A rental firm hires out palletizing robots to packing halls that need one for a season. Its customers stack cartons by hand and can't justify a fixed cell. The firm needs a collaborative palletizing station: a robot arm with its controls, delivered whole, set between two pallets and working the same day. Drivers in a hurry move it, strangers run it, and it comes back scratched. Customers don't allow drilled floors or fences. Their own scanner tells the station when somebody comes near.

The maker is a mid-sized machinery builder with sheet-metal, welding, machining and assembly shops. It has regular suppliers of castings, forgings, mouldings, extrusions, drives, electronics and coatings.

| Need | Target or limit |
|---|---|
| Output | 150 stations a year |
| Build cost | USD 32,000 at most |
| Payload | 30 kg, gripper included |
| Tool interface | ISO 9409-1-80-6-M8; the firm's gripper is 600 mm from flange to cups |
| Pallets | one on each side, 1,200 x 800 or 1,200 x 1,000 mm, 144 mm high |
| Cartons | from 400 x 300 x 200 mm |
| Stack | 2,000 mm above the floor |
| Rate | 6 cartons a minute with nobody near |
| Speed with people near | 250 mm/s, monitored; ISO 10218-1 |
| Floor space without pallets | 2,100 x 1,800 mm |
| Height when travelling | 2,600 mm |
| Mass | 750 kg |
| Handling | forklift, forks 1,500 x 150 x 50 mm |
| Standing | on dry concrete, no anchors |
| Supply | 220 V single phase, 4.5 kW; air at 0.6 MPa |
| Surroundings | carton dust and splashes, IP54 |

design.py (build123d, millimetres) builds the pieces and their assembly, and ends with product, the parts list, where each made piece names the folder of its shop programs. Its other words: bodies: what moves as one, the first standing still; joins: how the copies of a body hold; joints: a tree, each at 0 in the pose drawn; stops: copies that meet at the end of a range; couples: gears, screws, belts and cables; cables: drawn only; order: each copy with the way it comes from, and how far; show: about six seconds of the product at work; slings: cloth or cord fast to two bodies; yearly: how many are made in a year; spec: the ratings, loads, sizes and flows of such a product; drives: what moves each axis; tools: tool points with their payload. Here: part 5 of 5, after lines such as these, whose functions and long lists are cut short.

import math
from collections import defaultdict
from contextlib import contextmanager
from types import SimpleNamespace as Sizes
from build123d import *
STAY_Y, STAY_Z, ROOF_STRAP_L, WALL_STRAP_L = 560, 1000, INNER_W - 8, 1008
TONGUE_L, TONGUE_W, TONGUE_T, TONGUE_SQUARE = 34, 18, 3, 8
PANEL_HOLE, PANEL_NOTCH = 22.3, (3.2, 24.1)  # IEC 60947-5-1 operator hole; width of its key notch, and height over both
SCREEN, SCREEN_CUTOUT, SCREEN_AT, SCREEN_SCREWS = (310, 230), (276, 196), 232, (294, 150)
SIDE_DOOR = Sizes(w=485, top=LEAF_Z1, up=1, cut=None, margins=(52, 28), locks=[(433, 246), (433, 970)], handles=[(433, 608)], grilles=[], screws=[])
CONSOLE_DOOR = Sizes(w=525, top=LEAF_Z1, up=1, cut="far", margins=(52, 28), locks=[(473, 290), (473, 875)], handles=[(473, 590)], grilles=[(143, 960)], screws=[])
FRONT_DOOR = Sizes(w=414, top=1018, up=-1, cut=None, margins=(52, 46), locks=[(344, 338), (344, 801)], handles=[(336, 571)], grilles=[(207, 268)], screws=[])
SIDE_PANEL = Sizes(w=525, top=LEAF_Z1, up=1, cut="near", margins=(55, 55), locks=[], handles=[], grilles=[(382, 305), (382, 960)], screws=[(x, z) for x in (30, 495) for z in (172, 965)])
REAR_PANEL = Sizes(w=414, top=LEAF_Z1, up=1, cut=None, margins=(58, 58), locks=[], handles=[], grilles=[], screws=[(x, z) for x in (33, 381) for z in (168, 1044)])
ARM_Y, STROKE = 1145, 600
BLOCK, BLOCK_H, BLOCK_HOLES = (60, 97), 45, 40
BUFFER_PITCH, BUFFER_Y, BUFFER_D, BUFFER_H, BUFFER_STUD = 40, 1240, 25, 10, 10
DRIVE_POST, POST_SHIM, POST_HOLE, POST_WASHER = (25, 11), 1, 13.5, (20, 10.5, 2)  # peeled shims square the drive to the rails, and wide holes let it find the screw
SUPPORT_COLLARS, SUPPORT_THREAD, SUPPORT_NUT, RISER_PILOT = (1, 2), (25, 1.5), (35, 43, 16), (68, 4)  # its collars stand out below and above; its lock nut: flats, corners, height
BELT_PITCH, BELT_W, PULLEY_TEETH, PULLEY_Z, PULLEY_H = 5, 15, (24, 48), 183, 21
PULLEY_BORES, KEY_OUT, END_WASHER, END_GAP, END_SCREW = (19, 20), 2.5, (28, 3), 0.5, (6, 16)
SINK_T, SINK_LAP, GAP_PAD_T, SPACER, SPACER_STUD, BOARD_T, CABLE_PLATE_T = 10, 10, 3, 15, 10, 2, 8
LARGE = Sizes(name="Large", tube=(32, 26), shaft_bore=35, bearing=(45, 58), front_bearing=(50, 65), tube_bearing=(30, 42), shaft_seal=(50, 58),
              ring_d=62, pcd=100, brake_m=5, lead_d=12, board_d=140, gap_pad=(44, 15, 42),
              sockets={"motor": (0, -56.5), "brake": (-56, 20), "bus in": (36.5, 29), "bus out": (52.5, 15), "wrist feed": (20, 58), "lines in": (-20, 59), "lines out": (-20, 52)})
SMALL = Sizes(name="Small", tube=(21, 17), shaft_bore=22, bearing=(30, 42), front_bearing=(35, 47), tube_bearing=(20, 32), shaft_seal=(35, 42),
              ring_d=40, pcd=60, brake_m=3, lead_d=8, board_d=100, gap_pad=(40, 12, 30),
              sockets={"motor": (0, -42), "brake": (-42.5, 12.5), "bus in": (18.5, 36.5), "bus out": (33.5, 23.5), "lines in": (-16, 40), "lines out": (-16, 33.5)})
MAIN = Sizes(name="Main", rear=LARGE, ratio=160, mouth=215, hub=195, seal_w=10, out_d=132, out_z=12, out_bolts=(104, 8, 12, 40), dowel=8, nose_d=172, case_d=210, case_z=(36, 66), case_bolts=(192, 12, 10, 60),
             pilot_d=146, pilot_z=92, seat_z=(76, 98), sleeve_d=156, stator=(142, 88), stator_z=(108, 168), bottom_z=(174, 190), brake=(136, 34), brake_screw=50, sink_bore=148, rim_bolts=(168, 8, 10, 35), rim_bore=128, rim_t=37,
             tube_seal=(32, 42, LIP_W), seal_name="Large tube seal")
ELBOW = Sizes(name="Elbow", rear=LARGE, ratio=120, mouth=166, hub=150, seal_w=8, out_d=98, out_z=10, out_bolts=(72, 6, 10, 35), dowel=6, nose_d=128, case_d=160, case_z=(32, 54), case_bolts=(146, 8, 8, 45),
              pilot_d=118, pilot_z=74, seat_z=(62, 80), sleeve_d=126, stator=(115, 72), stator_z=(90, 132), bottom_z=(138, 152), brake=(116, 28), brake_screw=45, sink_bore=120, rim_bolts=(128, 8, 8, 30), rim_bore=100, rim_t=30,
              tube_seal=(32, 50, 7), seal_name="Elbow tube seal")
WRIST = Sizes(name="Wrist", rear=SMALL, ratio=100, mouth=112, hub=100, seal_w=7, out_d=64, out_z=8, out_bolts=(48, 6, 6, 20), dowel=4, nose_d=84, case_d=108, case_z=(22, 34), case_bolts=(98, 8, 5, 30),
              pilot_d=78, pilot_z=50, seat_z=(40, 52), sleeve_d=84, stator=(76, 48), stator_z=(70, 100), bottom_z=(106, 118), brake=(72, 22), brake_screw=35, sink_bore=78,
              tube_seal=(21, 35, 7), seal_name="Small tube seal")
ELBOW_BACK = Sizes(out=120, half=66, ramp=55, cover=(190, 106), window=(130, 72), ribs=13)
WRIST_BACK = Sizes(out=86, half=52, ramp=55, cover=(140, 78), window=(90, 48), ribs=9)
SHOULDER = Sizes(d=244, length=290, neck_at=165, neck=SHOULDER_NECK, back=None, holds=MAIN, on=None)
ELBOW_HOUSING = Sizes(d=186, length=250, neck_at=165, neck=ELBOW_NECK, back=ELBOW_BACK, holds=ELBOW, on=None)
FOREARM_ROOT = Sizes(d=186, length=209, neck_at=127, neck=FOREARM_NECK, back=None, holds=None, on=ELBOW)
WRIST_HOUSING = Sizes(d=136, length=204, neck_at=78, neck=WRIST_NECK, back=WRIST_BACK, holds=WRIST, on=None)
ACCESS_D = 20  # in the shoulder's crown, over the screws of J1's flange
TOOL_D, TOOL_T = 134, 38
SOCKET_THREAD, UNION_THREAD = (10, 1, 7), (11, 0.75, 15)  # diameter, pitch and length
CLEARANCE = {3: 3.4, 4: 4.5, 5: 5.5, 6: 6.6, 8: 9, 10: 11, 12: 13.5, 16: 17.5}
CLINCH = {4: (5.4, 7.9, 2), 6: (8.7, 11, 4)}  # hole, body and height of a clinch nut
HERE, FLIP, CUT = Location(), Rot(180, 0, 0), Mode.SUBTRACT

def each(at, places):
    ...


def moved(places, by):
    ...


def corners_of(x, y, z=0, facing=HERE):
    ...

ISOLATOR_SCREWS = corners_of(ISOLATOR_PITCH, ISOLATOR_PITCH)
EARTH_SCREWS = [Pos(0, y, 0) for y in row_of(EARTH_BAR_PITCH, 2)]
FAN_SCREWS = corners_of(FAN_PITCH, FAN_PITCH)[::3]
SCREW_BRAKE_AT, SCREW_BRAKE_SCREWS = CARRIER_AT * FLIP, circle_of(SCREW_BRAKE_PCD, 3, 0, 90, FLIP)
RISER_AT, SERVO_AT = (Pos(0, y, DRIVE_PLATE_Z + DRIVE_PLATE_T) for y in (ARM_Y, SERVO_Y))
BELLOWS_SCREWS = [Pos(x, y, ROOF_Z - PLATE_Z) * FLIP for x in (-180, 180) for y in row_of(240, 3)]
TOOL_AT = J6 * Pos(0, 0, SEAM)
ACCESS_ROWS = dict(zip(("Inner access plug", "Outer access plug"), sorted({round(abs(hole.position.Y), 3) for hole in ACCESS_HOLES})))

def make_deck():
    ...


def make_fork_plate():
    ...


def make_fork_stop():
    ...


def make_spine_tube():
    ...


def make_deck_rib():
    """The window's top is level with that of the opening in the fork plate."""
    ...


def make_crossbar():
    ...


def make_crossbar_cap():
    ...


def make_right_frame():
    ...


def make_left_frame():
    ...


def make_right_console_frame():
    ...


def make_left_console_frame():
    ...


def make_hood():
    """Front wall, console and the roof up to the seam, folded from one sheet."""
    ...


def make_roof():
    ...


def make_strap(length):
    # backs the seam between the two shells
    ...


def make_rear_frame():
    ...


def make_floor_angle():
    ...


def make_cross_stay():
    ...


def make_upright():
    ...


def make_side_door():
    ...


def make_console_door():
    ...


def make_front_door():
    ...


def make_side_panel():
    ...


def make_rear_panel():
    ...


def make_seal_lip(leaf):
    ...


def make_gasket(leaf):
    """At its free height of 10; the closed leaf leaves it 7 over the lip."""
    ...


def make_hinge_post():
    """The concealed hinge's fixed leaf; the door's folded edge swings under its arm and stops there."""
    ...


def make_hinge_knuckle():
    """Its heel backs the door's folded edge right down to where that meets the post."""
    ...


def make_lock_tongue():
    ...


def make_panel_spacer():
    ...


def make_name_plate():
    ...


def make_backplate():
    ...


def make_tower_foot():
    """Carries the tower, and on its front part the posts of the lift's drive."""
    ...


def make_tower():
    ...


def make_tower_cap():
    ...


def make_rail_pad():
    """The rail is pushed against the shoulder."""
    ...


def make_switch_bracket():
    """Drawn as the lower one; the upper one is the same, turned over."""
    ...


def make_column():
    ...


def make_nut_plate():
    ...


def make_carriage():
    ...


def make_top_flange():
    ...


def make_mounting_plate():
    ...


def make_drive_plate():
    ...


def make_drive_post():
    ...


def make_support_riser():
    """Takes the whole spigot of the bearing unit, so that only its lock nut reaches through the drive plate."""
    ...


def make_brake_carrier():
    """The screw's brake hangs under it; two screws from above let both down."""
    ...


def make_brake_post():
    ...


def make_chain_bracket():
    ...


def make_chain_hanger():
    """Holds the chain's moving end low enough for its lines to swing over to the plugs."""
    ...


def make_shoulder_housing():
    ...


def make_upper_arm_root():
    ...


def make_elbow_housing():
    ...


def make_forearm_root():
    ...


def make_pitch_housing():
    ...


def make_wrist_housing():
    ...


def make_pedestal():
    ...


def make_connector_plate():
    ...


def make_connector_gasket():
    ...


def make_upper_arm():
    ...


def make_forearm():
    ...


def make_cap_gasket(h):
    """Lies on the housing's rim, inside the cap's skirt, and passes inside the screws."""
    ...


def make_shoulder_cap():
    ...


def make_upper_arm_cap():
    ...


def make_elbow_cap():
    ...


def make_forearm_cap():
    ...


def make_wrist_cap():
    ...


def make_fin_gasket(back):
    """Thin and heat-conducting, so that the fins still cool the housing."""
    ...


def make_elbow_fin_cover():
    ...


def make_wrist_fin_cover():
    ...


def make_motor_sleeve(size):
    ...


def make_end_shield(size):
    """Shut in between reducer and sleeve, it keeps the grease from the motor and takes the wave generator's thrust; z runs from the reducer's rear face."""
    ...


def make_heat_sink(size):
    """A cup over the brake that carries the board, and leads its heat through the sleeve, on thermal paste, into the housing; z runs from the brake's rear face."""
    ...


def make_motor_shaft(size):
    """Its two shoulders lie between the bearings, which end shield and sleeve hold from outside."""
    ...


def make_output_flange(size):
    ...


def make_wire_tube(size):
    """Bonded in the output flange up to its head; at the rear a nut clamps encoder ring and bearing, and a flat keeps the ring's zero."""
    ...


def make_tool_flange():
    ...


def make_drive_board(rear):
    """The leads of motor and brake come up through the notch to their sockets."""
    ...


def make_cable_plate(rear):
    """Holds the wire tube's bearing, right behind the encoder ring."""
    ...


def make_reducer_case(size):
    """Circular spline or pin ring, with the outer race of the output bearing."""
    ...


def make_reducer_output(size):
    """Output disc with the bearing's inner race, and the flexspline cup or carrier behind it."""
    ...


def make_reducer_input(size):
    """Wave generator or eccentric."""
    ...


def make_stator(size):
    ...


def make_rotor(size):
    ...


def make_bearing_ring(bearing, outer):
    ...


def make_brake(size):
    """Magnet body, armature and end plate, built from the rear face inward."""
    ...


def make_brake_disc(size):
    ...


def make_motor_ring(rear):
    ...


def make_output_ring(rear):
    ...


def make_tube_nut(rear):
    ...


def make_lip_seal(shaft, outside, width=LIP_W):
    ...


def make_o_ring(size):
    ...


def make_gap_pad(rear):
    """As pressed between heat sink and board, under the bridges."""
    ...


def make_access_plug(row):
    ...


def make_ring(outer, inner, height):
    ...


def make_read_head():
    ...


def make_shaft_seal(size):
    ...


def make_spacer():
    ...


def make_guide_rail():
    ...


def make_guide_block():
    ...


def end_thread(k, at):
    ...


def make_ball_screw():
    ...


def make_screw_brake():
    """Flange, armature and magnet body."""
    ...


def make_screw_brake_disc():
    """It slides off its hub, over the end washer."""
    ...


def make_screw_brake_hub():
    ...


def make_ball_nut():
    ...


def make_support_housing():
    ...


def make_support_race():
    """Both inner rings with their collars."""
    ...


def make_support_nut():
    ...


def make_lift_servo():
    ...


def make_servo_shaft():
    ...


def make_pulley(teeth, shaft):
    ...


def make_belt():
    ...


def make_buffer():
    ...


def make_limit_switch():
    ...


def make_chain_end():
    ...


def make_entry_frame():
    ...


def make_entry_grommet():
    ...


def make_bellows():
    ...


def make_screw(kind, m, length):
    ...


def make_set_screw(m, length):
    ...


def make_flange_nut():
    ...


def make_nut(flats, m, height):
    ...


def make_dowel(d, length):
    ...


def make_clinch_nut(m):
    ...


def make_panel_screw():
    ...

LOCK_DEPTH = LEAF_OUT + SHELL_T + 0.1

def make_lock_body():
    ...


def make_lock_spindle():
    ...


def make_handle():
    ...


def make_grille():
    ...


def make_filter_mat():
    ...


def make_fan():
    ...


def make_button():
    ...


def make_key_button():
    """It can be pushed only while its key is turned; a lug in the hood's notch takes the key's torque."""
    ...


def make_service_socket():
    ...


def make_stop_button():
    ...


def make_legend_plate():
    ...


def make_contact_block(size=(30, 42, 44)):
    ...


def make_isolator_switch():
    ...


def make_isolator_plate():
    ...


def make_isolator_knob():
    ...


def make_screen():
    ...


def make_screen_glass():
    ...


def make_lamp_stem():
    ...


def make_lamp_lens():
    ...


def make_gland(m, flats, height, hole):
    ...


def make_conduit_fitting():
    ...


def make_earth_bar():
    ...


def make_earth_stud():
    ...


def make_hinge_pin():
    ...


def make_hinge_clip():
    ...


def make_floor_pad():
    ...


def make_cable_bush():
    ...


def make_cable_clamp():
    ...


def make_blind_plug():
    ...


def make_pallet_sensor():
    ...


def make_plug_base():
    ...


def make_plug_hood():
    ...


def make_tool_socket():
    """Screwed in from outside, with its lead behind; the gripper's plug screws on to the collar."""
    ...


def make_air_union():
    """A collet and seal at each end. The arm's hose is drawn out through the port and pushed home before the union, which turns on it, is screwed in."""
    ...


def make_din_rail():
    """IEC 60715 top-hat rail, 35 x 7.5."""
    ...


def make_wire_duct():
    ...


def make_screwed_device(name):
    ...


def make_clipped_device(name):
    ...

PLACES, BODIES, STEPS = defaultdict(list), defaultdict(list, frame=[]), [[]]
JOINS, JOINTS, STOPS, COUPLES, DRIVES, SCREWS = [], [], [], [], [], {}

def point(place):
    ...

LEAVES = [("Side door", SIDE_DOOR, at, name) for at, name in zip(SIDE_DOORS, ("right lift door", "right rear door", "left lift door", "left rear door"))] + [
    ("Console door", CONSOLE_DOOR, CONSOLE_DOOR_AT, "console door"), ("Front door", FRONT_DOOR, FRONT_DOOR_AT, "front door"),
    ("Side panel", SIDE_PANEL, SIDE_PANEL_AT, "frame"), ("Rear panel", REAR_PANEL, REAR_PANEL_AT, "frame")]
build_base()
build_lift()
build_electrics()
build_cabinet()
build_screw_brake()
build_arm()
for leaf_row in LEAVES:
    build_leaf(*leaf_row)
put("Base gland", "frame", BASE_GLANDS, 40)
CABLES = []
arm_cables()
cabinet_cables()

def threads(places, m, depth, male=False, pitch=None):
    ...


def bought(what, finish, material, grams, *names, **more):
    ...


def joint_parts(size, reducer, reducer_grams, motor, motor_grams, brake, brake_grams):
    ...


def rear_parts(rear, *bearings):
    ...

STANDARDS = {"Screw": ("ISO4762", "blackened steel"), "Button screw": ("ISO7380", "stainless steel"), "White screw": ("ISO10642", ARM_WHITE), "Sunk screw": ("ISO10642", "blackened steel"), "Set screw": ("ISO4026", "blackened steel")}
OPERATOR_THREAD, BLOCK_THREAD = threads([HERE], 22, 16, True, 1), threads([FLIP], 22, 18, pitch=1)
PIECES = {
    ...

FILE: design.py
    **joint_parts(ELBOW, "high-torque strain wave reducer size 40, 120:1, 586 N m average and 802 N m peak, with crossed roller output bearing", (3200, 1400, 500), "frameless servo motor 115 mm, 48 V 1250 W 5 N m", (1600, 550), "spring-applied disc brake 24 V 14 W 8 N m", (1000, 200)),
    **joint_parts(WRIST, "high-torque strain wave reducer size 25, 100:1, 140 N m average and 204 N m peak, with crossed roller output bearing", (950, 400, 150), "frameless servo motor 76 mm, 48 V 400 W 1.2 N m", (480, 160), "spring-applied disc brake 24 V 7 W 2 N m", (330, 50)),
    **rear_parts(LARGE, 6809, 6810, 6806), **rear_parts(SMALL, 6806, 6807, 6804),
    **bought("spring-applied disc brake 24 V 20 W 8 N m", "zinc steel", "steel", 1900, "Slewing brake"),
    **bought("spring-applied disc brake 24 V 20 W 8 N m", "blackened steel", "steel", 250, "Slewing brake disc"),
    **bought("incremental encoder read head 3.3 V, solder pads", "black plastic", "plastic", 1, "Motor read head"),
    **bought("safety-rated absolute encoder read head 3.3 V with checked frames and non-volatile turn counter, solder pads", "black plastic", "plastic", 1, "Output read head"),
    **bought(f"hex spacer M3 x {SPACER}, male-female", "brass", "brass", None, "Spacer", threads=threads([HERE], 3, SPACER_STUD, True) + threads([Pos(0, 0, SPACER)], 3, 8)),
    **bought(f"solder-on spacer 6 x {GAP_PAD_T}, through hole for M3", "zinc steel", "steel", None, "Board foot"),
    **bought(f"soft flush plug for a {ACCESS_D} mm hole", "#f4f4f5 plastic", "silicone", None, *ACCESS_ROWS),
    **bought("anti-slip machine pad 60 x 150 x 4", "black rubber", "rubber NBR", None, "Floor pad"),
    **bought("profile rail guide size 30 x 1000 with two blocks", "steel", "steel", 4500, "Guide rail"),
    **bought("profile rail guide size 30 x 1000 with two blocks", "steel", "steel", 900, "Guide block", threads=threads(corners_of(BLOCK_HOLES, BLOCK_HOLES), 8, 12)),
    **bought("ball screw 32 x 10 with flange nut DIN 69051", "steel", "steel", None, "Ball screw", threads=threads(end_thread(1, Pos(0, ARM_Y)), *END_SCREW)
             + threads([Pos(0, 0, PULLEY_Z + PULLEY_H) * FLIP], SUPPORT_THREAD[0], SUPPORT_NUT[2] + 5, True, SUPPORT_THREAD[1])),
    **bought("ball screw 32 x 10 with flange nut DIN 69051", "steel", "steel", None, "Ball nut"),
    **bought("spring-applied disc brake 24 V 20 W 12 N m", "zinc steel", "steel", 1150, "Screw brake", threads=threads(SCREW_BRAKE_SCREWS, 5, 14)),
    **bought("spring-applied disc brake 24 V 20 W 12 N m", "blackened steel", "steel", 120, "Screw brake disc"),
    **bought("keyed hexagon brake hub, 30 across flats, bore 20", "steel", "steel", None, "Screw brake hub"),
    **bought("laminated peel shim 25 x 11 x 1", "steel", "stainless steel", None, "Post shim"),
    **bought("shaft end washer 28 x 3 for M6", "zinc steel", "steel", None, "End washer"),
    **bought("fixed bearing unit FK25", "blackened steel", "steel", None, "Support housing", "Support race"),
    **bought("square lock nut M25 x 1.5 with set screw, as sold with FK25", "blackened steel", "steel", None, "Support nut", threads=threads([FLIP], SUPPORT_THREAD[0], SUPPORT_NUT[2], pitch=SUPPORT_THREAD[1])),
    **bought("AC servo motor 80 mm, 220 V 1000 W 3.2 N m, with brake and absolute encoder", "black paint", "aluminium", 3200, "Lift servo"),
    **bought("AC servo motor 80 mm, 220 V 1000 W 3.2 N m, with brake and absolute encoder", "steel", "steel", 1100, "Servo shaft", threads=threads(end_thread(0, SERVO_AT), *END_SCREW)),
    **{name: {"bought": f"toothed pulley HTD {teeth}-5M-15, keyed", "finish": "aluminium", "material": "aluminium"} for name, teeth in zip(("Servo pulley", "Screw pulley"), PULLEY_TEETH)},
    **bought("toothed belt HTD 560-5M-15", "black rubber", "rubber CR", None, "Belt"),
    **bought("polyurethane buffer 25 x 10, 90 Shore A, with M6 stud", "black rubber", "rubber PU", 12, "Buffer", threads=threads([HERE], 6, BUFFER_STUD, True)),
    **bought("inductive proximity switch M12, 24 V, range 4 mm", "brass", "brass", 25, "Limit switch", threads=threads([HERE], 12, 6, True, 1)),
    **bought("end link of a drag chain 40 x 40, radius 150, fixed end", "black plastic", "PA6-GF30", None, "Fixed chain end"),
    **bought("end link of a drag chain 40 x 40, radius 150, moving end", "black plastic", "PA6-GF30", None, "Moving chain end"),
    **bought("split cable entry 150 x 60, IP54, with strain-relieving grommet", "black plastic", "PA6-GF30", None, "Entry frame"),
    **bought("split cable entry 150 x 60, IP54, with strain-relieving grommet", "dark grey rubber", "rubber EPDM", None, "Entry grommet"),
    **bought("folding bellows 410 x 580, stroke 600, with end frames", "black fabric", "fabric", 2500, "Bellows", threads=threads(BELLOWS_SCREWS, 5, 6)),
    **bought("door seal, PVC lip with a crown of soft PU foam 6 x 10, joined to a frame", "dark grey plastic", "PVC", None, *(row[0] + " seal lip" for row in LEAVES)),
    **bought("door seal, PVC lip with a crown of soft PU foam 6 x 10, joined to a frame", "dark grey rubber", "foam", None, *(row[0] + " gasket" for row in LEAVES)),
    **bought("cable bush for a 24 mm hole", "black plastic", "PA6", None, "Cable bush"),
    **bought("self-adhesive cable clamp with strap", "black plastic", "PA6", None, "Cable clamp"),
    **bought("blind plug 12 mm for a cable gland", "black plastic", "PA6", None, "Blind plug"),
    **bought("serrated flange nut DIN 6923 M6", "zinc steel", "steel", None, "Flange nut", threads=threads([FLIP], 6, 6)),
    **bought("quarter-turn cam lock with friction spring", "black plastic", "zinc", 45, "Lock body", threads=threads([HERE], 22, 22, True, 1.5)),
    **bought("quarter-turn cam lock with friction spring", "chrome", "zinc", 30, "Lock spindle", threads=threads([Pos(0, 0, 0.2 - LOCK_DEPTH - TONGUE_T) * FLIP], 5, 10)),
    **bought("lock nut M22 x 1.5", "zinc steel", "steel", None, "Lock nut", threads=threads([FLIP], 22, 5, pitch=1.5)),
    **bought("panel screw M6 x 33 with 28 mm head", "chrome", "steel", None, "Panel screw", threads=threads([HERE], 6, 33, True)),
    **bought("snap-in flush handle 94 x 34", "black plastic", "ABS", None, "Handle"),
    **bought("snap-in filter grille 150 x 150", "#dfe1e2 plastic", "ABS", None, "Grille", threads=threads(each(Pos(0, 0, -20) * FLIP, FAN_SCREWS), 4, 12)),
    **bought("snap-in filter grille 150 x 150", "light grey fabric", "felt", 5, "Filter mat"),
    **bought("fan 120 x 25, 24 V 4 W, with plug", "black plastic", "PBT-GF30", 160, "Fan"),
    **{f"{colour} button": {"bought": f"push button 22 mm, {colour.lower()}", "finish": f"{colour.lower()} plastic", "material": "PC", "threads": OPERATOR_THREAD} for colour in ("White", "Green", "Red")},
    **bought("key-locked push button 22 mm, grey, spring return", "grey plastic", "PC", None, "Grey button", threads=OPERATOR_THREAD),
    **bought("emergency stop button 22 mm, 40 mm mushroom", "#c0281e plastic", "PC", None, "Stop button", threads=OPERATOR_THREAD),
    **bought("service port 22 mm with cap", "white plastic", "PC", None, "Service socket", threads=OPERATOR_THREAD),
    **bought("emergency stop collar 60 mm", "#f2cf1d plastic", "ABS", None, "Stop collar"),
    **bought("legend plate 30 x 46", "dark grey plastic", "ABS", None, "Legend plate"),
    **bought("contact block with ring nut, two contacts, 24 V 3 A", "dark grey plastic", "PA6", 35, "Contact block", threads=BLOCK_THREAD),
    **bought("rotary isolator handle 64 x 64", "#f0c23a plastic", "PC", None, "Isolator plate", threads=threads(moved(ISOLATOR_SCREWS, FLIP), 4, 9)),
    **bought("rotary isolator handle 64 x 64", "#a81e1e plastic", "PC", None, "Isolator knob"),
    **bought("load break switch, two poles, 250 V 32 A, for four screws 48 x 48", "dark grey plastic", "PA6", 160, "Isolator switch"),
    **bought("touch panel 12 inch, 24 V 15 W", "black plastic", "ABS", 1600, "Screen", threads=threads(corners_of(*SCREEN_SCREWS, 0, FLIP), 4, 7)),
    **bought("touch panel 12 inch, 24 V 15 W", "#9db9e8 plastic", "glass", 220, "Screen glass"),
    **bought("LED signal lamp 50 mm on a folding foot, 24 V 2 W", "black plastic", "ABS", 190, "Lamp stem"),
    **bought("LED signal lamp 50 mm on a folding foot, 24 V 2 W", "white plastic", "PC", 40, "Lamp lens"),
    **bought("cable gland M20", "black plastic", "PA6", None, "Gland", threads=threads([HERE], 20, 8, True, 1.5)),
    **bought("lock nut M20 x 1.5", "black plastic", "PA6", None, "Gland nut", threads=threads([FLIP], 20, 5, pitch=1.5)),
    **bought("swivel conduit fitting M25, for 30 mm conduit", "black plastic", "PA6", None, "Conduit fitting", threads=threads([HERE], 25, 12, True, 1.5)),
    **bought("lock nut M25 x 1.5", "black plastic", "PA6", None, "Conduit nut", threads=threads([FLIP], 25, 6, pitch=1.5)),
    **bought("earth stud M6 x 12 with weld flange, with ring lug, lock washer and nut", "copper", "steel", None, "Earth stud"),
    **bought("earth bar 15 x 8", "brass", "brass", None, "Earth bar", threads=threads(moved(EARTH_SCREWS, FLIP), 5, 8)),
    **bought("photoelectric sensor 24 V on its bracket", "black plastic", "steel", 150, "Pallet sensor"),
    **bought("heavy-duty connector 16 B with side-entry hood, 70 A power, signal and air modules", "aluminium", "aluminium", 260, "Plug base"),
    **bought("heavy-duty connector 16 B with side-entry hood, 70 A power, signal and air modules", "grey paint", "aluminium", 320, "Plug hood"),
    **bought("panel socket M8, 8 pins, 24 V and CAN, with lead and 1 A fuse", "brass", "brass", None, "Tool socket", threads=threads([HERE], SOCKET_THREAD[0], SOCKET_THREAD[2], True, SOCKET_THREAD[1])),
    **bought("push-in bulkhead union for 6 mm tube at both ends, M11 x 0.75", "brass", "brass", None, "Tool air port", threads=threads([HERE], UNION_THREAD[0], UNION_THREAD[2], True, UNION_THREAD[1])),
    **bought("top-hat rail 35 x 7.5", "zinc steel", "steel", None, "DIN rail"),
    **bought("slotted wire duct 50 x 50", "grey plastic", "PVC", None, "Wire duct"),
    **bought("power supply 220 V to 48 V 62 A, 3000 W, with two fans, current limit and braking chopper", "aluminium", "aluminium", 4000, "Arm supply"),
    **bought("robot controller 24 V 40 W with CAN bus", "dark grey paint", "aluminium", 1800, "Robot controller"),
    **bought("servo drive 220 V 1000 W with safe torque off, end-of-travel inputs, encoder output, and a safe brake output fed with 24 V", "dark grey plastic", "PC-ABS", 1600, "Lift drive"),
    **bought("braking resistor 40 ohm 200 W", "aluminium", "aluminium", 450, "Braking resistor"),
    **bought("braking resistor 1.2 ohm 200 W", "aluminium", "aluminium", 450, "Bus resistor"),
    **bought("mains filter 250 V 25 A", "zinc steel", "steel", 500, "Mains filter"),
    **bought("air unit: filter regulator, bistable 24 V valve with silencer, and pressure switch", "light grey plastic", "aluminium", 1100, "Air unit"),
    **bought("circuit breaker, two poles, C25, 250 V 25 A", "white plastic", "PA6", 240, "Breaker"),
    **bought("DC circuit breaker, two poles, B63, 125 V 63 A", "white plastic", "PA6", 250, "Bus breaker"),
    **bought("contactor, three poles 60 V DC 80 A, one make and one mirror contact, coil 24 V with diode", "dark grey plastic", "PA6", 930, "Contactor"),
    **bought("configurable safety relay 24 V, six two-channel inputs, instant and delayed outputs, feedback loop, manual reset", "#f2cf1d plastic", "PA6", 300, "Safety relay"),
    **bought("safe speed and zone monitor 24 V 4 W, PL d, two processors, with CAN and encoder inputs", "#f2cf1d plastic", "PA6", 160, "Motion monitor"),
    **bought("PLC 24 V, 16 inputs and 16 outputs", "dark grey plastic", "PC-ABS", 480, "Controller module"),
    **bought("power supply 220 V to 24 V 20 A, with battery back-up", "aluminium", "aluminium", 1400, "Control supply"),
    **bought("lead battery module 24 V 1.3 Ah with 15 A fuse", "dark grey paint", "steel", 1700, "Battery"),
    **bought("terminal strip, 24 ways, 32 A and 76 A, with earth and fuse terminals", "light grey plastic", "PA6", 260, "Terminal strip"),
    **bought("three-level sensor terminals, 12 ways, 24 V 10 A, with bridged plus and minus", "light grey plastic", "PA6", 210, "Field terminals"),
    **{name: {"bought": f"{STANDARDS[kind][0]} M{m}x{length}", "finish": STANDARDS[kind][1]} for name, (kind, m, length) in SCREWS.items()},
    **{name: {"bought": "ISO2338 " + name.split()[1]} for name in PLACES if name.startswith("Dowel")},
    **{f"Nut M{m}": {"bought": f"ISO4032 M{m}"} for m in (3, 4)}, **{f"Clinch nut M{m}": {"bought": f"CLINCH M{m}"} for m in CLINCH},
    **bought("grooved pin 6 x 20 for a 5 mm clip", "steel", "steel", None, "Hinge pin"),
    "Washer M10": {"bought": "ISO7089 M10"}, "Hinge clip": {"bought": "DIN6799 5"}, "Base gland": {"bought": "GLAND M16", "finish": "black plastic"},
}


def placed(name, piece):
    return [place * piece for place in PLACES[name]]


if __name__ == "__main__":
    assembly = Compound(children=[
        *placed("Deck", make_deck()),  # Deck
        *placed("Spine tube", make_spine_tube()),  # Spine tube
        *placed("Deck rib", make_deck_rib()),  # Deck rib
        *placed("Fork plate", make_fork_plate()),  # Fork plate
        *placed("Fork stop", make_fork_stop()),  # Fork stop
        *placed("Crossbar", make_crossbar()),  # Crossbar
        *placed("Crossbar cap", make_crossbar_cap()),  # Crossbar cap
        *placed("Drive post", make_drive_post()),  # Drive post
        *placed("Tower foot", make_tower_foot()),  # Tower foot
        *placed("Tower", make_tower()),  # Tower
        *placed("Rail pad", make_rail_pad()),  # Rail pad
        *placed("Tower cap", make_tower_cap()),  # Tower cap
        *placed("Column", make_column()),  # Column
        *placed("Nut plate", make_nut_plate()),  # Nut plate
        *placed("Top flange", make_top_flange()),  # Top flange
        *placed("Carriage", make_carriage()),  # Carriage
        *placed("Drive plate", make_drive_plate()),  # Drive plate
        *placed("Support riser", make_support_riser()),  # Support riser
        *placed("Brake carrier", make_brake_carrier()),  # Brake carrier
        *placed("Brake post", make_brake_post()),  # Brake post
        *placed("Chain bracket", make_chain_bracket()),  # Chain bracket
        *placed("Chain hanger", make_chain_hanger()),  # Chain hanger
        *placed("Switch bracket", make_switch_bracket()),  # Switch bracket
        *placed("Backplate", make_backplate()),  # Backplate
        *placed("Hood", make_hood()),  # Hood
        *placed("Roof", make_roof()),  # Roof
        *placed("Roof strap", make_strap(ROOF_STRAP_L)),  # Roof strap
        *placed("Wall strap", make_strap(WALL_STRAP_L)),  # Wall strap
        *placed("Rear frame", make_rear_frame()),  # Rear frame
        *placed("Cross stay", make_cross_stay()),  # Cross stay
        *placed("Right frame", make_right_frame()),  # Right frame
        *placed("Left frame", make_left_frame()),  # Left frame
        *placed("Right console frame", make_right_console_frame()),  # Right console frame
        *placed("Left console frame", make_left_console_frame()),  # Left console frame
        *placed("Floor angle", make_floor_angle()),  # Floor angle
        *placed("Upright", make_upright()),  # Upright

        *placed("Hinge post", make_hinge_post()),  # Hinge post
        *placed("Mounting plate", make_mounting_plate()),  # Mounting plate
        *placed("Pedestal", make_pedestal()),  # Pedestal
        *placed("Main sleeve", make_motor_sleeve(MAIN)),  # Main sleeve
        *placed("Main shaft", make_motor_shaft(MAIN)),  # Main shaft
        *placed("Main end shield", make_end_shield(MAIN)),  # Main end shield
        *placed("Main heat sink", make_heat_sink(MAIN)),  # Main heat sink
        *placed("Large drive board", make_drive_board(LARGE)),  # Large drive board
        *placed("Main flange", make_output_flange(MAIN)),  # Main flange
        *placed("Main wire tube", make_wire_tube(MAIN)),  # Main wire tube
        *placed("Shoulder housing", make_shoulder_housing()),  # Shoulder housing
        *placed("Large cable plate", make_cable_plate(LARGE)),  # Large cable plate
        *placed("Upper arm root", make_upper_arm_root()),  # Upper arm root
        *placed("Shoulder cap", make_shoulder_cap()),  # Shoulder cap
        *placed("Upper arm", make_upper_arm()),  # Upper arm
        *placed("Upper arm cap", make_upper_arm_cap()),  # Upper arm cap
        *placed("Elbow housing", make_elbow_housing()),  # Elbow housing
        *placed("Elbow sleeve", make_motor_sleeve(ELBOW)),  # Elbow sleeve
        *placed("Elbow shaft", make_motor_shaft(ELBOW)),  # Elbow shaft
        *placed("Elbow end shield", make_end_shield(ELBOW)),  # Elbow end shield
        *placed("Elbow heat sink", make_heat_sink(ELBOW)),  # Elbow heat sink
        *placed("Elbow flange", make_output_flange(ELBOW)),  # Elbow flange
        *placed("Elbow wire tube", make_wire_tube(ELBOW)),  # Elbow wire tube
        *placed("Forearm root", make_forearm_root()),  # Forearm root
        *placed("Elbow fin cover", make_elbow_fin_cover()),  # Elbow fin cover
        *placed("Elbow cap", make_elbow_cap()),  # Elbow cap
        *placed("Forearm", make_forearm()),  # Forearm
        *placed("Forearm cap", make_forearm_cap()),  # Forearm cap
        *placed("Pitch housing", make_pitch_housing()),  # Pitch housing
        *placed("Wrist sleeve", make_motor_sleeve(WRIST)),  # Wrist sleeve
        *placed("Wrist shaft", make_motor_shaft(WRIST)),  # Wrist shaft
        *placed("Wrist end shield", make_end_shield(WRIST)),  # Wrist end shield
        *placed("Wrist heat sink", make_heat_sink(WRIST)),  # Wrist heat sink
        *placed("Small drive board", make_drive_board(SMALL)),  # Small drive board
        *placed("Wrist flange", make_output_flange(WRIST)),  # Wrist flange
        *placed("Wrist wire tube", make_wire_tube(WRIST)),  # Wrist wire tube
        *placed("Small cable plate", make_cable_plate(SMALL)),  # Small cable plate
        *placed("Wrist fin cover", make_wrist_fin_cover()),  # Wrist fin cover
        *placed("Wrist cap", make_wrist_cap()),  # Wrist cap
        *placed("Wrist housing", make_wrist_housing()),  # Wrist housing
        *placed("Tool flange", make_tool_flange()),  # Tool flange
        *placed("Connector plate", make_connector_plate()),  # Connector plate
        *placed("Connector gasket", make_connector_gasket()),  # Connector gasket
        *placed("Shoulder cap gasket", make_cap_gasket(SHOULDER)),  # Shoulder cap gasket
        *placed("Elbow cap gasket", make_cap_gasket(ELBOW_HOUSING)),  # Elbow cap gasket
        *placed("Forearm cap gasket", make_cap_gasket(FOREARM_ROOT)),  # Forearm cap gasket
        *placed("Wrist cap gasket", make_cap_gasket(WRIST_HOUSING)),  # Wrist cap gasket
        *placed("Elbow fin cover gasket", make_fin_gasket(ELBOW_BACK)),  # Elbow fin cover gasket
        *placed("Wrist fin cover gasket", make_fin_gasket(WRIST_BACK)),  # Wrist fin cover gasket
        *placed("Side door", make_side_door()),  # Side door
        *placed("Hinge knuckle", make_hinge_knuckle()),  # Hinge knuckle
        *placed("Lock tongue", make_lock_tongue()),  # Lock tongue
        *placed("Console door", make_console_door()),  # Console door
        *placed("Front door", make_front_door()),  # Front door
        *placed("Name plate", make_name_plate()),  # Name plate
        *placed("Side panel", make_side_panel()),  # Side panel
        *placed("Panel spacer", make_panel_spacer()),  # Panel spacer
        *placed("Rear panel", make_rear_panel()),  # Rear panel
        *placed("Earth stud", make_earth_stud()),  # Earth stud
        *placed("Floor pad", make_floor_pad()),  # Floor pad
        *placed("Cable bush", make_cable_bush()),  # Cable bush
        *placed("Pallet sensor", make_pallet_sensor()),  # Pallet sensor
        *placed("Buffer", make_buffer()),  # Buffer
        *placed("Guide rail", make_guide_rail()),  # Guide rail
        *placed("Guide block", make_guide_block()),  # Guide block
        *placed("Ball screw", make_ball_screw()),  # Ball screw
        *placed("Ball nut", make_ball_nut()),  # Ball nut
        *placed("Support housing", make_support_housing()),  # Support housing
        *placed("Support race", make_support_race()),  # Support race
        *placed("Support nut", make_support_nut()),  # Support nut
        *placed("Post shim", make_ring(*DRIVE_POST, POST_SHIM)),  # Post shim
        *placed("Washer M10", make_ring(*POST_WASHER)),  # Washer M10
        *placed("Lift servo", make_lift_servo()),  # Lift servo
        *placed("Servo shaft", make_servo_shaft()),  # Servo shaft
        *placed("Flange nut", make_flange_nut()),  # Flange nut
        *placed("Servo pulley", make_pulley(PULLEY_TEETH[0], PULLEY_BORES[0])),  # Servo pulley
        *placed("Screw pulley", make_pulley(PULLEY_TEETH[1], PULLEY_BORES[1])),  # Screw pulley
        *placed("Belt", make_belt()),  # Belt
        *placed("End washer", make_ring(END_WASHER[0], CLEARANCE[6], END_WASHER[1])),  # End washer
        *placed("Screw brake", make_screw_brake()),  # Screw brake
        *placed("Screw brake disc", make_screw_brake_disc()),  # Screw brake disc
        *placed("Screw brake hub", make_screw_brake_hub()),  # Screw brake hub
        *placed("Limit switch", make_limit_switch()),  # Limit switch
        *placed("Fixed chain end", make_chain_end()),  # Fixed chain end
        *placed("Clinch nut M4", make_clinch_nut(4)),  # Clinch nut M4
        *placed("Cable clamp", make_cable_clamp()),  # Cable clamp
        *placed("DIN rail", make_din_rail()),  # DIN rail
        *placed("Wire duct", make_wire_duct()),  # Wire duct
        *placed("Arm supply", make_screwed_device("Arm supply")),  # Arm supply
        *placed("Robot controller", make_screwed_device("Robot controller")),  # Robot controller
        *placed("Lift drive", make_screwed_device("Lift drive")),  # Lift drive
        *placed("Braking resistor", make_screwed_device("Braking resistor")),  # Braking resistor
        *placed("Bus resistor", make_screwed_device("Bus resistor")),  # Bus resistor
        *placed("Mains filter", make_screwed_device("Mains filter")),  # Mains filter
        *placed("Air unit", make_screwed_device("Air unit")),  # Air unit
        *placed("Breaker", make_clipped_device("Breaker")),  # Breaker
        *placed("Bus breaker", make_clipped_device("Bus breaker")),  # Bus breaker
        *placed("Contactor", make_clipped_device("Contactor")),  # Contactor
        *placed("Safety relay", make_clipped_device("Safety relay")),  # Safety relay
        *placed("Motion monitor", make_clipped_device("Motion monitor")),  # Motion monitor
        *placed("Controller module", make_clipped_device("Controller module")),  # Controller module
        *placed("Control supply", make_clipped_device("Control supply")),  # Control supply
        *placed("Battery", make_clipped_device("Battery")),  # Battery
        *placed("Terminal strip", make_clipped_device("Terminal strip")),  # Terminal strip
        *placed("Field terminals", make_clipped_device("Field terminals")),  # Field terminals
        *placed("Clinch nut M6", make_clinch_nut(6)),  # Clinch nut M6
        *placed("Hinge pin", make_hinge_pin()),  # Hinge pin
        *placed("Hinge clip", make_hinge_clip()),  # Hinge clip
        *placed("Side door seal lip", make_seal_lip(SIDE_DOOR)),  # Side door seal lip
        *placed("Side door gasket", make_gasket(SIDE_DOOR)),  # Side door gasket
        *placed("Console door seal lip", make_seal_lip(CONSOLE_DOOR)),  # Console door seal lip
        *placed("Console door gasket", make_gasket(CONSOLE_DOOR)),  # Console door gasket
        *placed("Front door seal lip", make_seal_lip(FRONT_DOOR)),  # Front door seal lip
        *placed("Front door gasket", make_gasket(FRONT_DOOR)),  # Front door gasket
        *placed("Side panel seal lip", make_seal_lip(SIDE_PANEL)),  # Side panel seal lip
        *placed("Side panel gasket", make_gasket(SIDE_PANEL)),  # Side panel gasket
        *placed("Rear panel seal lip", make_seal_lip(REAR_PANEL)),  # Rear panel seal lip
        *placed("Rear panel gasket", make_gasket(REAR_PANEL)),  # Rear panel gasket
        *placed("Screen", make_screen()),  # Screen
        *placed("Screen glass", make_screen_glass()),  # Screen glass
        *placed("Legend plate", make_legend_plate()),  # Legend plate
        *placed("Grey button", make_key_button()),  # Grey button
        *placed("Contact block", make_contact_block()),  # Contact block
        *placed("White button", make_button()),  # White button
        *placed("Red button", make_button()),  # Red button
        *placed("Lamp stem", make_lamp_stem()),  # Lamp stem
        *placed("Lamp lens", make_lamp_lens()),  # Lamp lens
        *placed("Nut M4", make_nut(7, 4, 3.2)),  # Nut M4
        *placed("Bellows", make_bellows()),  # Bellows
        *placed("Moving chain end", make_chain_end()),  # Moving chain end
        *placed("Entry frame", make_entry_frame()),  # Entry frame
        *placed("Entry grommet", make_entry_grommet()),  # Entry grommet
        *placed("Dowel 10x30", make_dowel(10, 30)),  # Dowel 10x30
        *placed("Main stator", make_stator(MAIN)),  # Main stator
        *placed("Main rotor", make_rotor(MAIN)),  # Main rotor
        *placed("Large bearing inner", make_bearing_ring(LARGE.bearing, outer=False)),  # Large bearing inner
        *placed("Large bearing outer", make_bearing_ring(LARGE.bearing, outer=True)),  # Large bearing outer
        *placed("Large front bearing inner", make_bearing_ring(LARGE.front_bearing, outer=False)),  # Large front bearing inner
        *placed("Large front bearing outer", make_bearing_ring(LARGE.front_bearing, outer=True)),  # Large front bearing outer
        *placed("Large tube bearing inner", make_bearing_ring(LARGE.tube_bearing, outer=False)),  # Large tube bearing inner
        *placed("Large tube bearing outer", make_bearing_ring(LARGE.tube_bearing, outer=True)),  # Large tube bearing outer
        *placed("Large shaft seal", make_lip_seal(*LARGE.shaft_seal)),  # Large shaft seal
        *placed("Large tube seal", make_lip_seal(*MAIN.tube_seal)),  # Large tube seal
        *placed("Main reducer case", make_reducer_case(MAIN)),  # Main reducer case
        *placed("Main reducer output", make_reducer_output(MAIN)),  # Main reducer output
        *placed("Main reducer input", make_reducer_input(MAIN)),  # Main reducer input
        *placed("Main brake", make_brake(MAIN)),  # Main brake
        *placed("Main brake disc", make_brake_disc(MAIN)),  # Main brake disc
        *placed("Slewing brake", make_brake(MAIN)),  # Slewing brake
        *placed("Slewing brake disc", make_brake_disc(MAIN)),  # Slewing brake disc
        *placed("Large motor encoder ring", make_motor_ring(LARGE)),  # Large motor encoder ring
        *placed("Board foot", make_ring(6, 3.2, GAP_PAD_T)),  # Board foot
        *placed("Motor read head", make_read_head()),  # Motor read head
        *placed("Output read head", make_read_head()),  # Output read head
        *placed("Spacer", make_spacer()),  # Spacer
        *placed("Main seal", make_shaft_seal(MAIN)),  # Main seal
        *placed("Main O-ring", make_o_ring(MAIN)),  # Main O-ring
        *placed("Dowel 8x24", make_dowel(8, 24)),  # Dowel 8x24
        *placed("Inner access plug", make_access_plug(ACCESS_ROWS["Inner access plug"])),  # Inner access plug
        *placed("Outer access plug", make_access_plug(ACCESS_ROWS["Outer access plug"])),  # Outer access plug
        *placed("Large output encoder ring", make_output_ring(LARGE)),  # Large output encoder ring
        *placed("Large tube nut", make_tube_nut(LARGE)),  # Large tube nut
        *placed("Large gap pad", make_gap_pad(LARGE)),  # Large gap pad
        *placed("Conduit fitting", make_conduit_fitting()),  # Conduit fitting
        *placed("Conduit nut", make_nut(32, 25, 6)),  # Conduit nut
        *placed("Elbow stator", make_stator(ELBOW)),  # Elbow stator
        *placed("Elbow rotor", make_rotor(ELBOW)),  # Elbow rotor
        *placed("Elbow reducer case", make_reducer_case(ELBOW)),  # Elbow reducer case
        *placed("Elbow reducer output", make_reducer_output(ELBOW)),  # Elbow reducer output
        *placed("Elbow reducer input", make_reducer_input(ELBOW)),  # Elbow reducer input
        *placed("Elbow brake", make_brake(ELBOW)),  # Elbow brake
        *placed("Elbow brake disc", make_brake_disc(ELBOW)),  # Elbow brake disc
        *placed("Elbow seal", make_shaft_seal(ELBOW)),  # Elbow seal
        *placed("Elbow tube seal", make_lip_seal(*ELBOW.tube_seal)),  # Elbow tube seal
        *placed("Elbow O-ring", make_o_ring(ELBOW)),  # Elbow O-ring
        *placed("Dowel 6x18", make_dowel(6, 18)),  # Dowel 6x18
        *placed("Wrist stator", make_stator(WRIST)),  # Wrist stator
        *placed("Wrist rotor", make_rotor(WRIST)),  # Wrist rotor
        *placed("Small bearing inner", make_bearing_ring(SMALL.bearing, outer=False)),  # Small bearing inner
        *placed("Small bearing outer", make_bearing_ring(SMALL.bearing, outer=True)),  # Small bearing outer
        *placed("Small front bearing inner", make_bearing_ring(SMALL.front_bearing, outer=False)),  # Small front bearing inner
        *placed("Small front bearing outer", make_bearing_ring(SMALL.front_bearing, outer=True)),  # Small front bearing outer
        *placed("Small tube bearing inner", make_bearing_ring(SMALL.tube_bearing, outer=False)),  # Small tube bearing inner
        *placed("Small tube bearing outer", make_bearing_ring(SMALL.tube_bearing, outer=True)),  # Small tube bearing outer
        *placed("Small shaft seal", make_lip_seal(*SMALL.shaft_seal)),  # Small shaft seal
        *placed("Small tube seal", make_lip_seal(*WRIST.tube_seal)),  # Small tube seal
        *placed("Wrist reducer case", make_reducer_case(WRIST)),  # Wrist reducer case
        *placed("Wrist reducer output", make_reducer_output(WRIST)),  # Wrist reducer output
        *placed("Wrist reducer input", make_reducer_input(WRIST)),  # Wrist reducer input
        *placed("Wrist brake", make_brake(WRIST)),  # Wrist brake
        *placed("Wrist brake disc", make_brake_disc(WRIST)),  # Wrist brake disc
        *placed("Small motor encoder ring", make_motor_ring(SMALL)),  # Small motor encoder ring
        *placed("Wrist seal", make_shaft_seal(WRIST)),  # Wrist seal
        *placed("Wrist O-ring", make_o_ring(WRIST)),  # Wrist O-ring
        *placed("Dowel 4x12", make_dowel(4, 12)),  # Dowel 4x12
        *placed("Small output encoder ring", make_output_ring(SMALL)),  # Small output encoder ring
        *placed("Small tube nut", make_tube_nut(SMALL)),  # Small tube nut
        *placed("Small gap pad", make_gap_pad(SMALL)),  # Small gap pad
        *placed("Tool socket", make_tool_socket()),  # Tool socket
        *placed("Tool air port", make_air_union()),  # Tool air port
        *placed("Plug base", make_plug_base()),  # Plug base
        *placed("Plug hood", make_plug_hood()),  # Plug hood
        *placed("Lock body", make_lock_body()),  # Lock body
        *placed("Lock spindle", make_lock_spindle()),  # Lock spindle
        *placed("Lock nut", make_nut(27, 22, 5)),  # Lock nut
        *placed("Handle", make_handle()),  # Handle
        *placed("Panel screw", make_panel_screw()),  # Panel screw
        *placed("Grille", make_grille()),  # Grille
        *placed("Filter mat", make_filter_mat()),  # Filter mat
        *placed("Fan", make_fan()),  # Fan
        *placed("Stop collar", make_ring(60, PANEL_HOLE, 1)),  # Stop collar
        *placed("Stop button", make_stop_button()),  # Stop button
        *placed("Green button", make_button()),  # Green button
        *placed("Service socket", make_service_socket()),  # Service socket
        *placed("Isolator plate", make_isolator_plate()),  # Isolator plate
        *placed("Isolator knob", make_isolator_knob()),  # Isolator knob
        *placed("Isolator switch", make_isolator_switch()),  # Isolator switch
        *placed("Nut M3", make_nut(5.5, 3, 2.4)),  # Nut M3
        *placed("Gland", make_gland(20, 24, 28, 12)),  # Gland
        *placed("Blind plug", make_blind_plug()),  # Blind plug
        *placed("Gland nut", make_nut(26, 20, 5)),  # Gland nut
        *placed("Earth bar", make_earth_bar()),  # Earth bar
        *placed("Base gland", make_gland(16, 19, 25, 8)),  # Base gland
        *placed("Button screw M3x6", make_screw("ISO7380", 3, 6)),  # Button screw M3x6
        *placed("Button screw M4x8", make_screw("ISO7380", 4, 8)),  # Button screw M4x8
        *placed("Button screw M4x10", make_screw("ISO7380", 4, 10)),  # Button screw M4x10
        *placed("Button screw M5x8", make_screw("ISO7380", 5, 8)),  # Button screw M5x8
        *placed("Button screw M6x10", make_screw("ISO7380", 6, 10)),  # Button screw M6x10
        *placed("Screw M3x8", make_screw("ISO4762", 3, 8)),  # Screw M3x8
        *placed("Screw M3x14", make_screw("ISO4762", 3, 14)),  # Screw M3x14
        *placed("Screw M3x35", make_screw("ISO4762", 3, 35)),  # Screw M3x35
        *placed("Screw M4x10", make_screw("ISO4762", 4, 10)),  # Screw M4x10
        *placed("Screw M4x12", make_screw("ISO4762", 4, 12)),  # Screw M4x12
        *placed("Screw M4x16", make_screw("ISO4762", 4, 16)),  # Screw M4x16
        *placed("Screw M4x35", make_screw("ISO4762", 4, 35)),  # Screw M4x35
        *placed("Screw M5x12", make_screw("ISO4762", 5, 12)),  # Screw M5x12
        *placed("Screw M5x16", make_screw("ISO4762", 5, 16)),  # Screw M5x16
        *placed("Screw M5x20", make_screw("ISO4762", 5, 20)),  # Screw M5x20
        *placed("Screw M5x30", make_screw("ISO4762", 5, 30)),  # Screw M5x30
        *placed("Screw M5x45", make_screw("ISO4762", 5, 45)),  # Screw M5x45
        *placed("Screw M5x50", make_screw("ISO4762", 5, 50)),  # Screw M5x50
        *placed("Screw M6x16", make_screw("ISO4762", 6, 16)),  # Screw M6x16
        *placed("Screw M6x20", make_screw("ISO4762", 6, 20)),  # Screw M6x20
        *placed("Screw M6x35", make_screw("ISO4762", 6, 35)),  # Screw M6x35
        *placed("Screw M6x50", make_screw("ISO4762", 6, 50)),  # Screw M6x50
        *placed("Screw M8x12", make_screw("ISO4762", 8, 12)),  # Screw M8x12
        *placed("Screw M8x25", make_screw("ISO4762", 8, 25)),  # Screw M8x25
        *placed("Screw M8x30", make_screw("ISO4762", 8, 30)),  # Screw M8x30
        *placed("Screw M8x45", make_screw("ISO4762", 8, 45)),  # Screw M8x45
        *placed("Screw M8x60", make_screw("ISO4762", 8, 60)),  # Screw M8x60
        *placed("Screw M10x25", make_screw("ISO4762", 10, 25)),  # Screw M10x25
        *placed("Screw M10x30", make_screw("ISO4762", 10, 30)),  # Screw M10x30
        *placed("Screw M10x35", make_screw("ISO4762", 10, 35)),  # Screw M10x35
        *placed("Screw M10x60", make_screw("ISO4762", 10, 60)),  # Screw M10x60
        *placed("Screw M10x100", make_screw("ISO4762", 10, 100)),  # Screw M10x100
        *placed("Screw M12x40", make_screw("ISO4762", 12, 40)),  # Screw M12x40
        *placed("Screw M16x40", make_screw("ISO4762", 16, 40)),  # Screw M16x40
        *placed("Set screw M3x5", make_set_screw(3, 5)),  # Set screw M3x5
        *placed("Sunk screw M5x16", make_screw("ISO10642", 5, 16)),  # Sunk screw M5x16
        *placed("White screw M3x12", make_screw("ISO10642", 3, 12)),  # White screw M3x12
        *placed("White screw M5x16", make_screw("ISO10642", 5, 16)),  # White screw M5x16
        *placed("White screw M5x20", make_screw("ISO10642", 5, 20)),  # White screw M5x20
        *placed("White screw M6x25", make_screw("ISO10642", 6, 25)),  # White screw M6x25
        *placed("White screw M6x30", make_screw("ISO10642", 6, 30)),  # White screw M6x30
        *placed("White screw M6x40", make_screw("ISO10642", 6, 40)),  # White screw M6x40
    ])

product = {
    "name": "Collaborative palletizing station",
    "yearly": 150,
    "pieces": PIECES,
    "bodies": dict(BODIES),
    "joins": JOINS,
    "joints": JOINTS,
    "stops": STOPS,
    "couples": COUPLES,
    "drives": DRIVES,
    "slings": [["Bellows-1", "frame", "column"]],
    "tools": [{"on": "Tool flange-1", "at": point(TOOL_AT * Pos(0, 0, TOOL_T)), "payload_kg": 30}],
    "cables": CABLES,
    "order": STEPS[0],
    "show": [
        {"move": {"J2": 18, "J3": 6, "J4": -12}, "seconds": 1},
        {"move": {"lift": 420, "J2": -18, "J3": 8, "J4": 26}, "seconds": 1.5},
        {"move": {"J1": -115, "J6": 90, "J5": 12}, "seconds": 1.5},
        {"move": {"lift": 120, "J2": 22, "J3": 4, "J4": -18, "J5": 0}, "seconds": 1.2},
        {"move": {"lift": 420, "J2": -18, "J3": 8, "J4": 26}, "seconds": 0.8},
        {"move": {"lift": 0, "J1": 0, "J2": 0, "J3": 0, "J4": 0, "J6": 0}, "seconds": 1.5}],
    "spec": {"grams": 600000, "volts": 220, "watts": 4500, "mates": [["Tool flange-1", "PCD 80"]]},
}
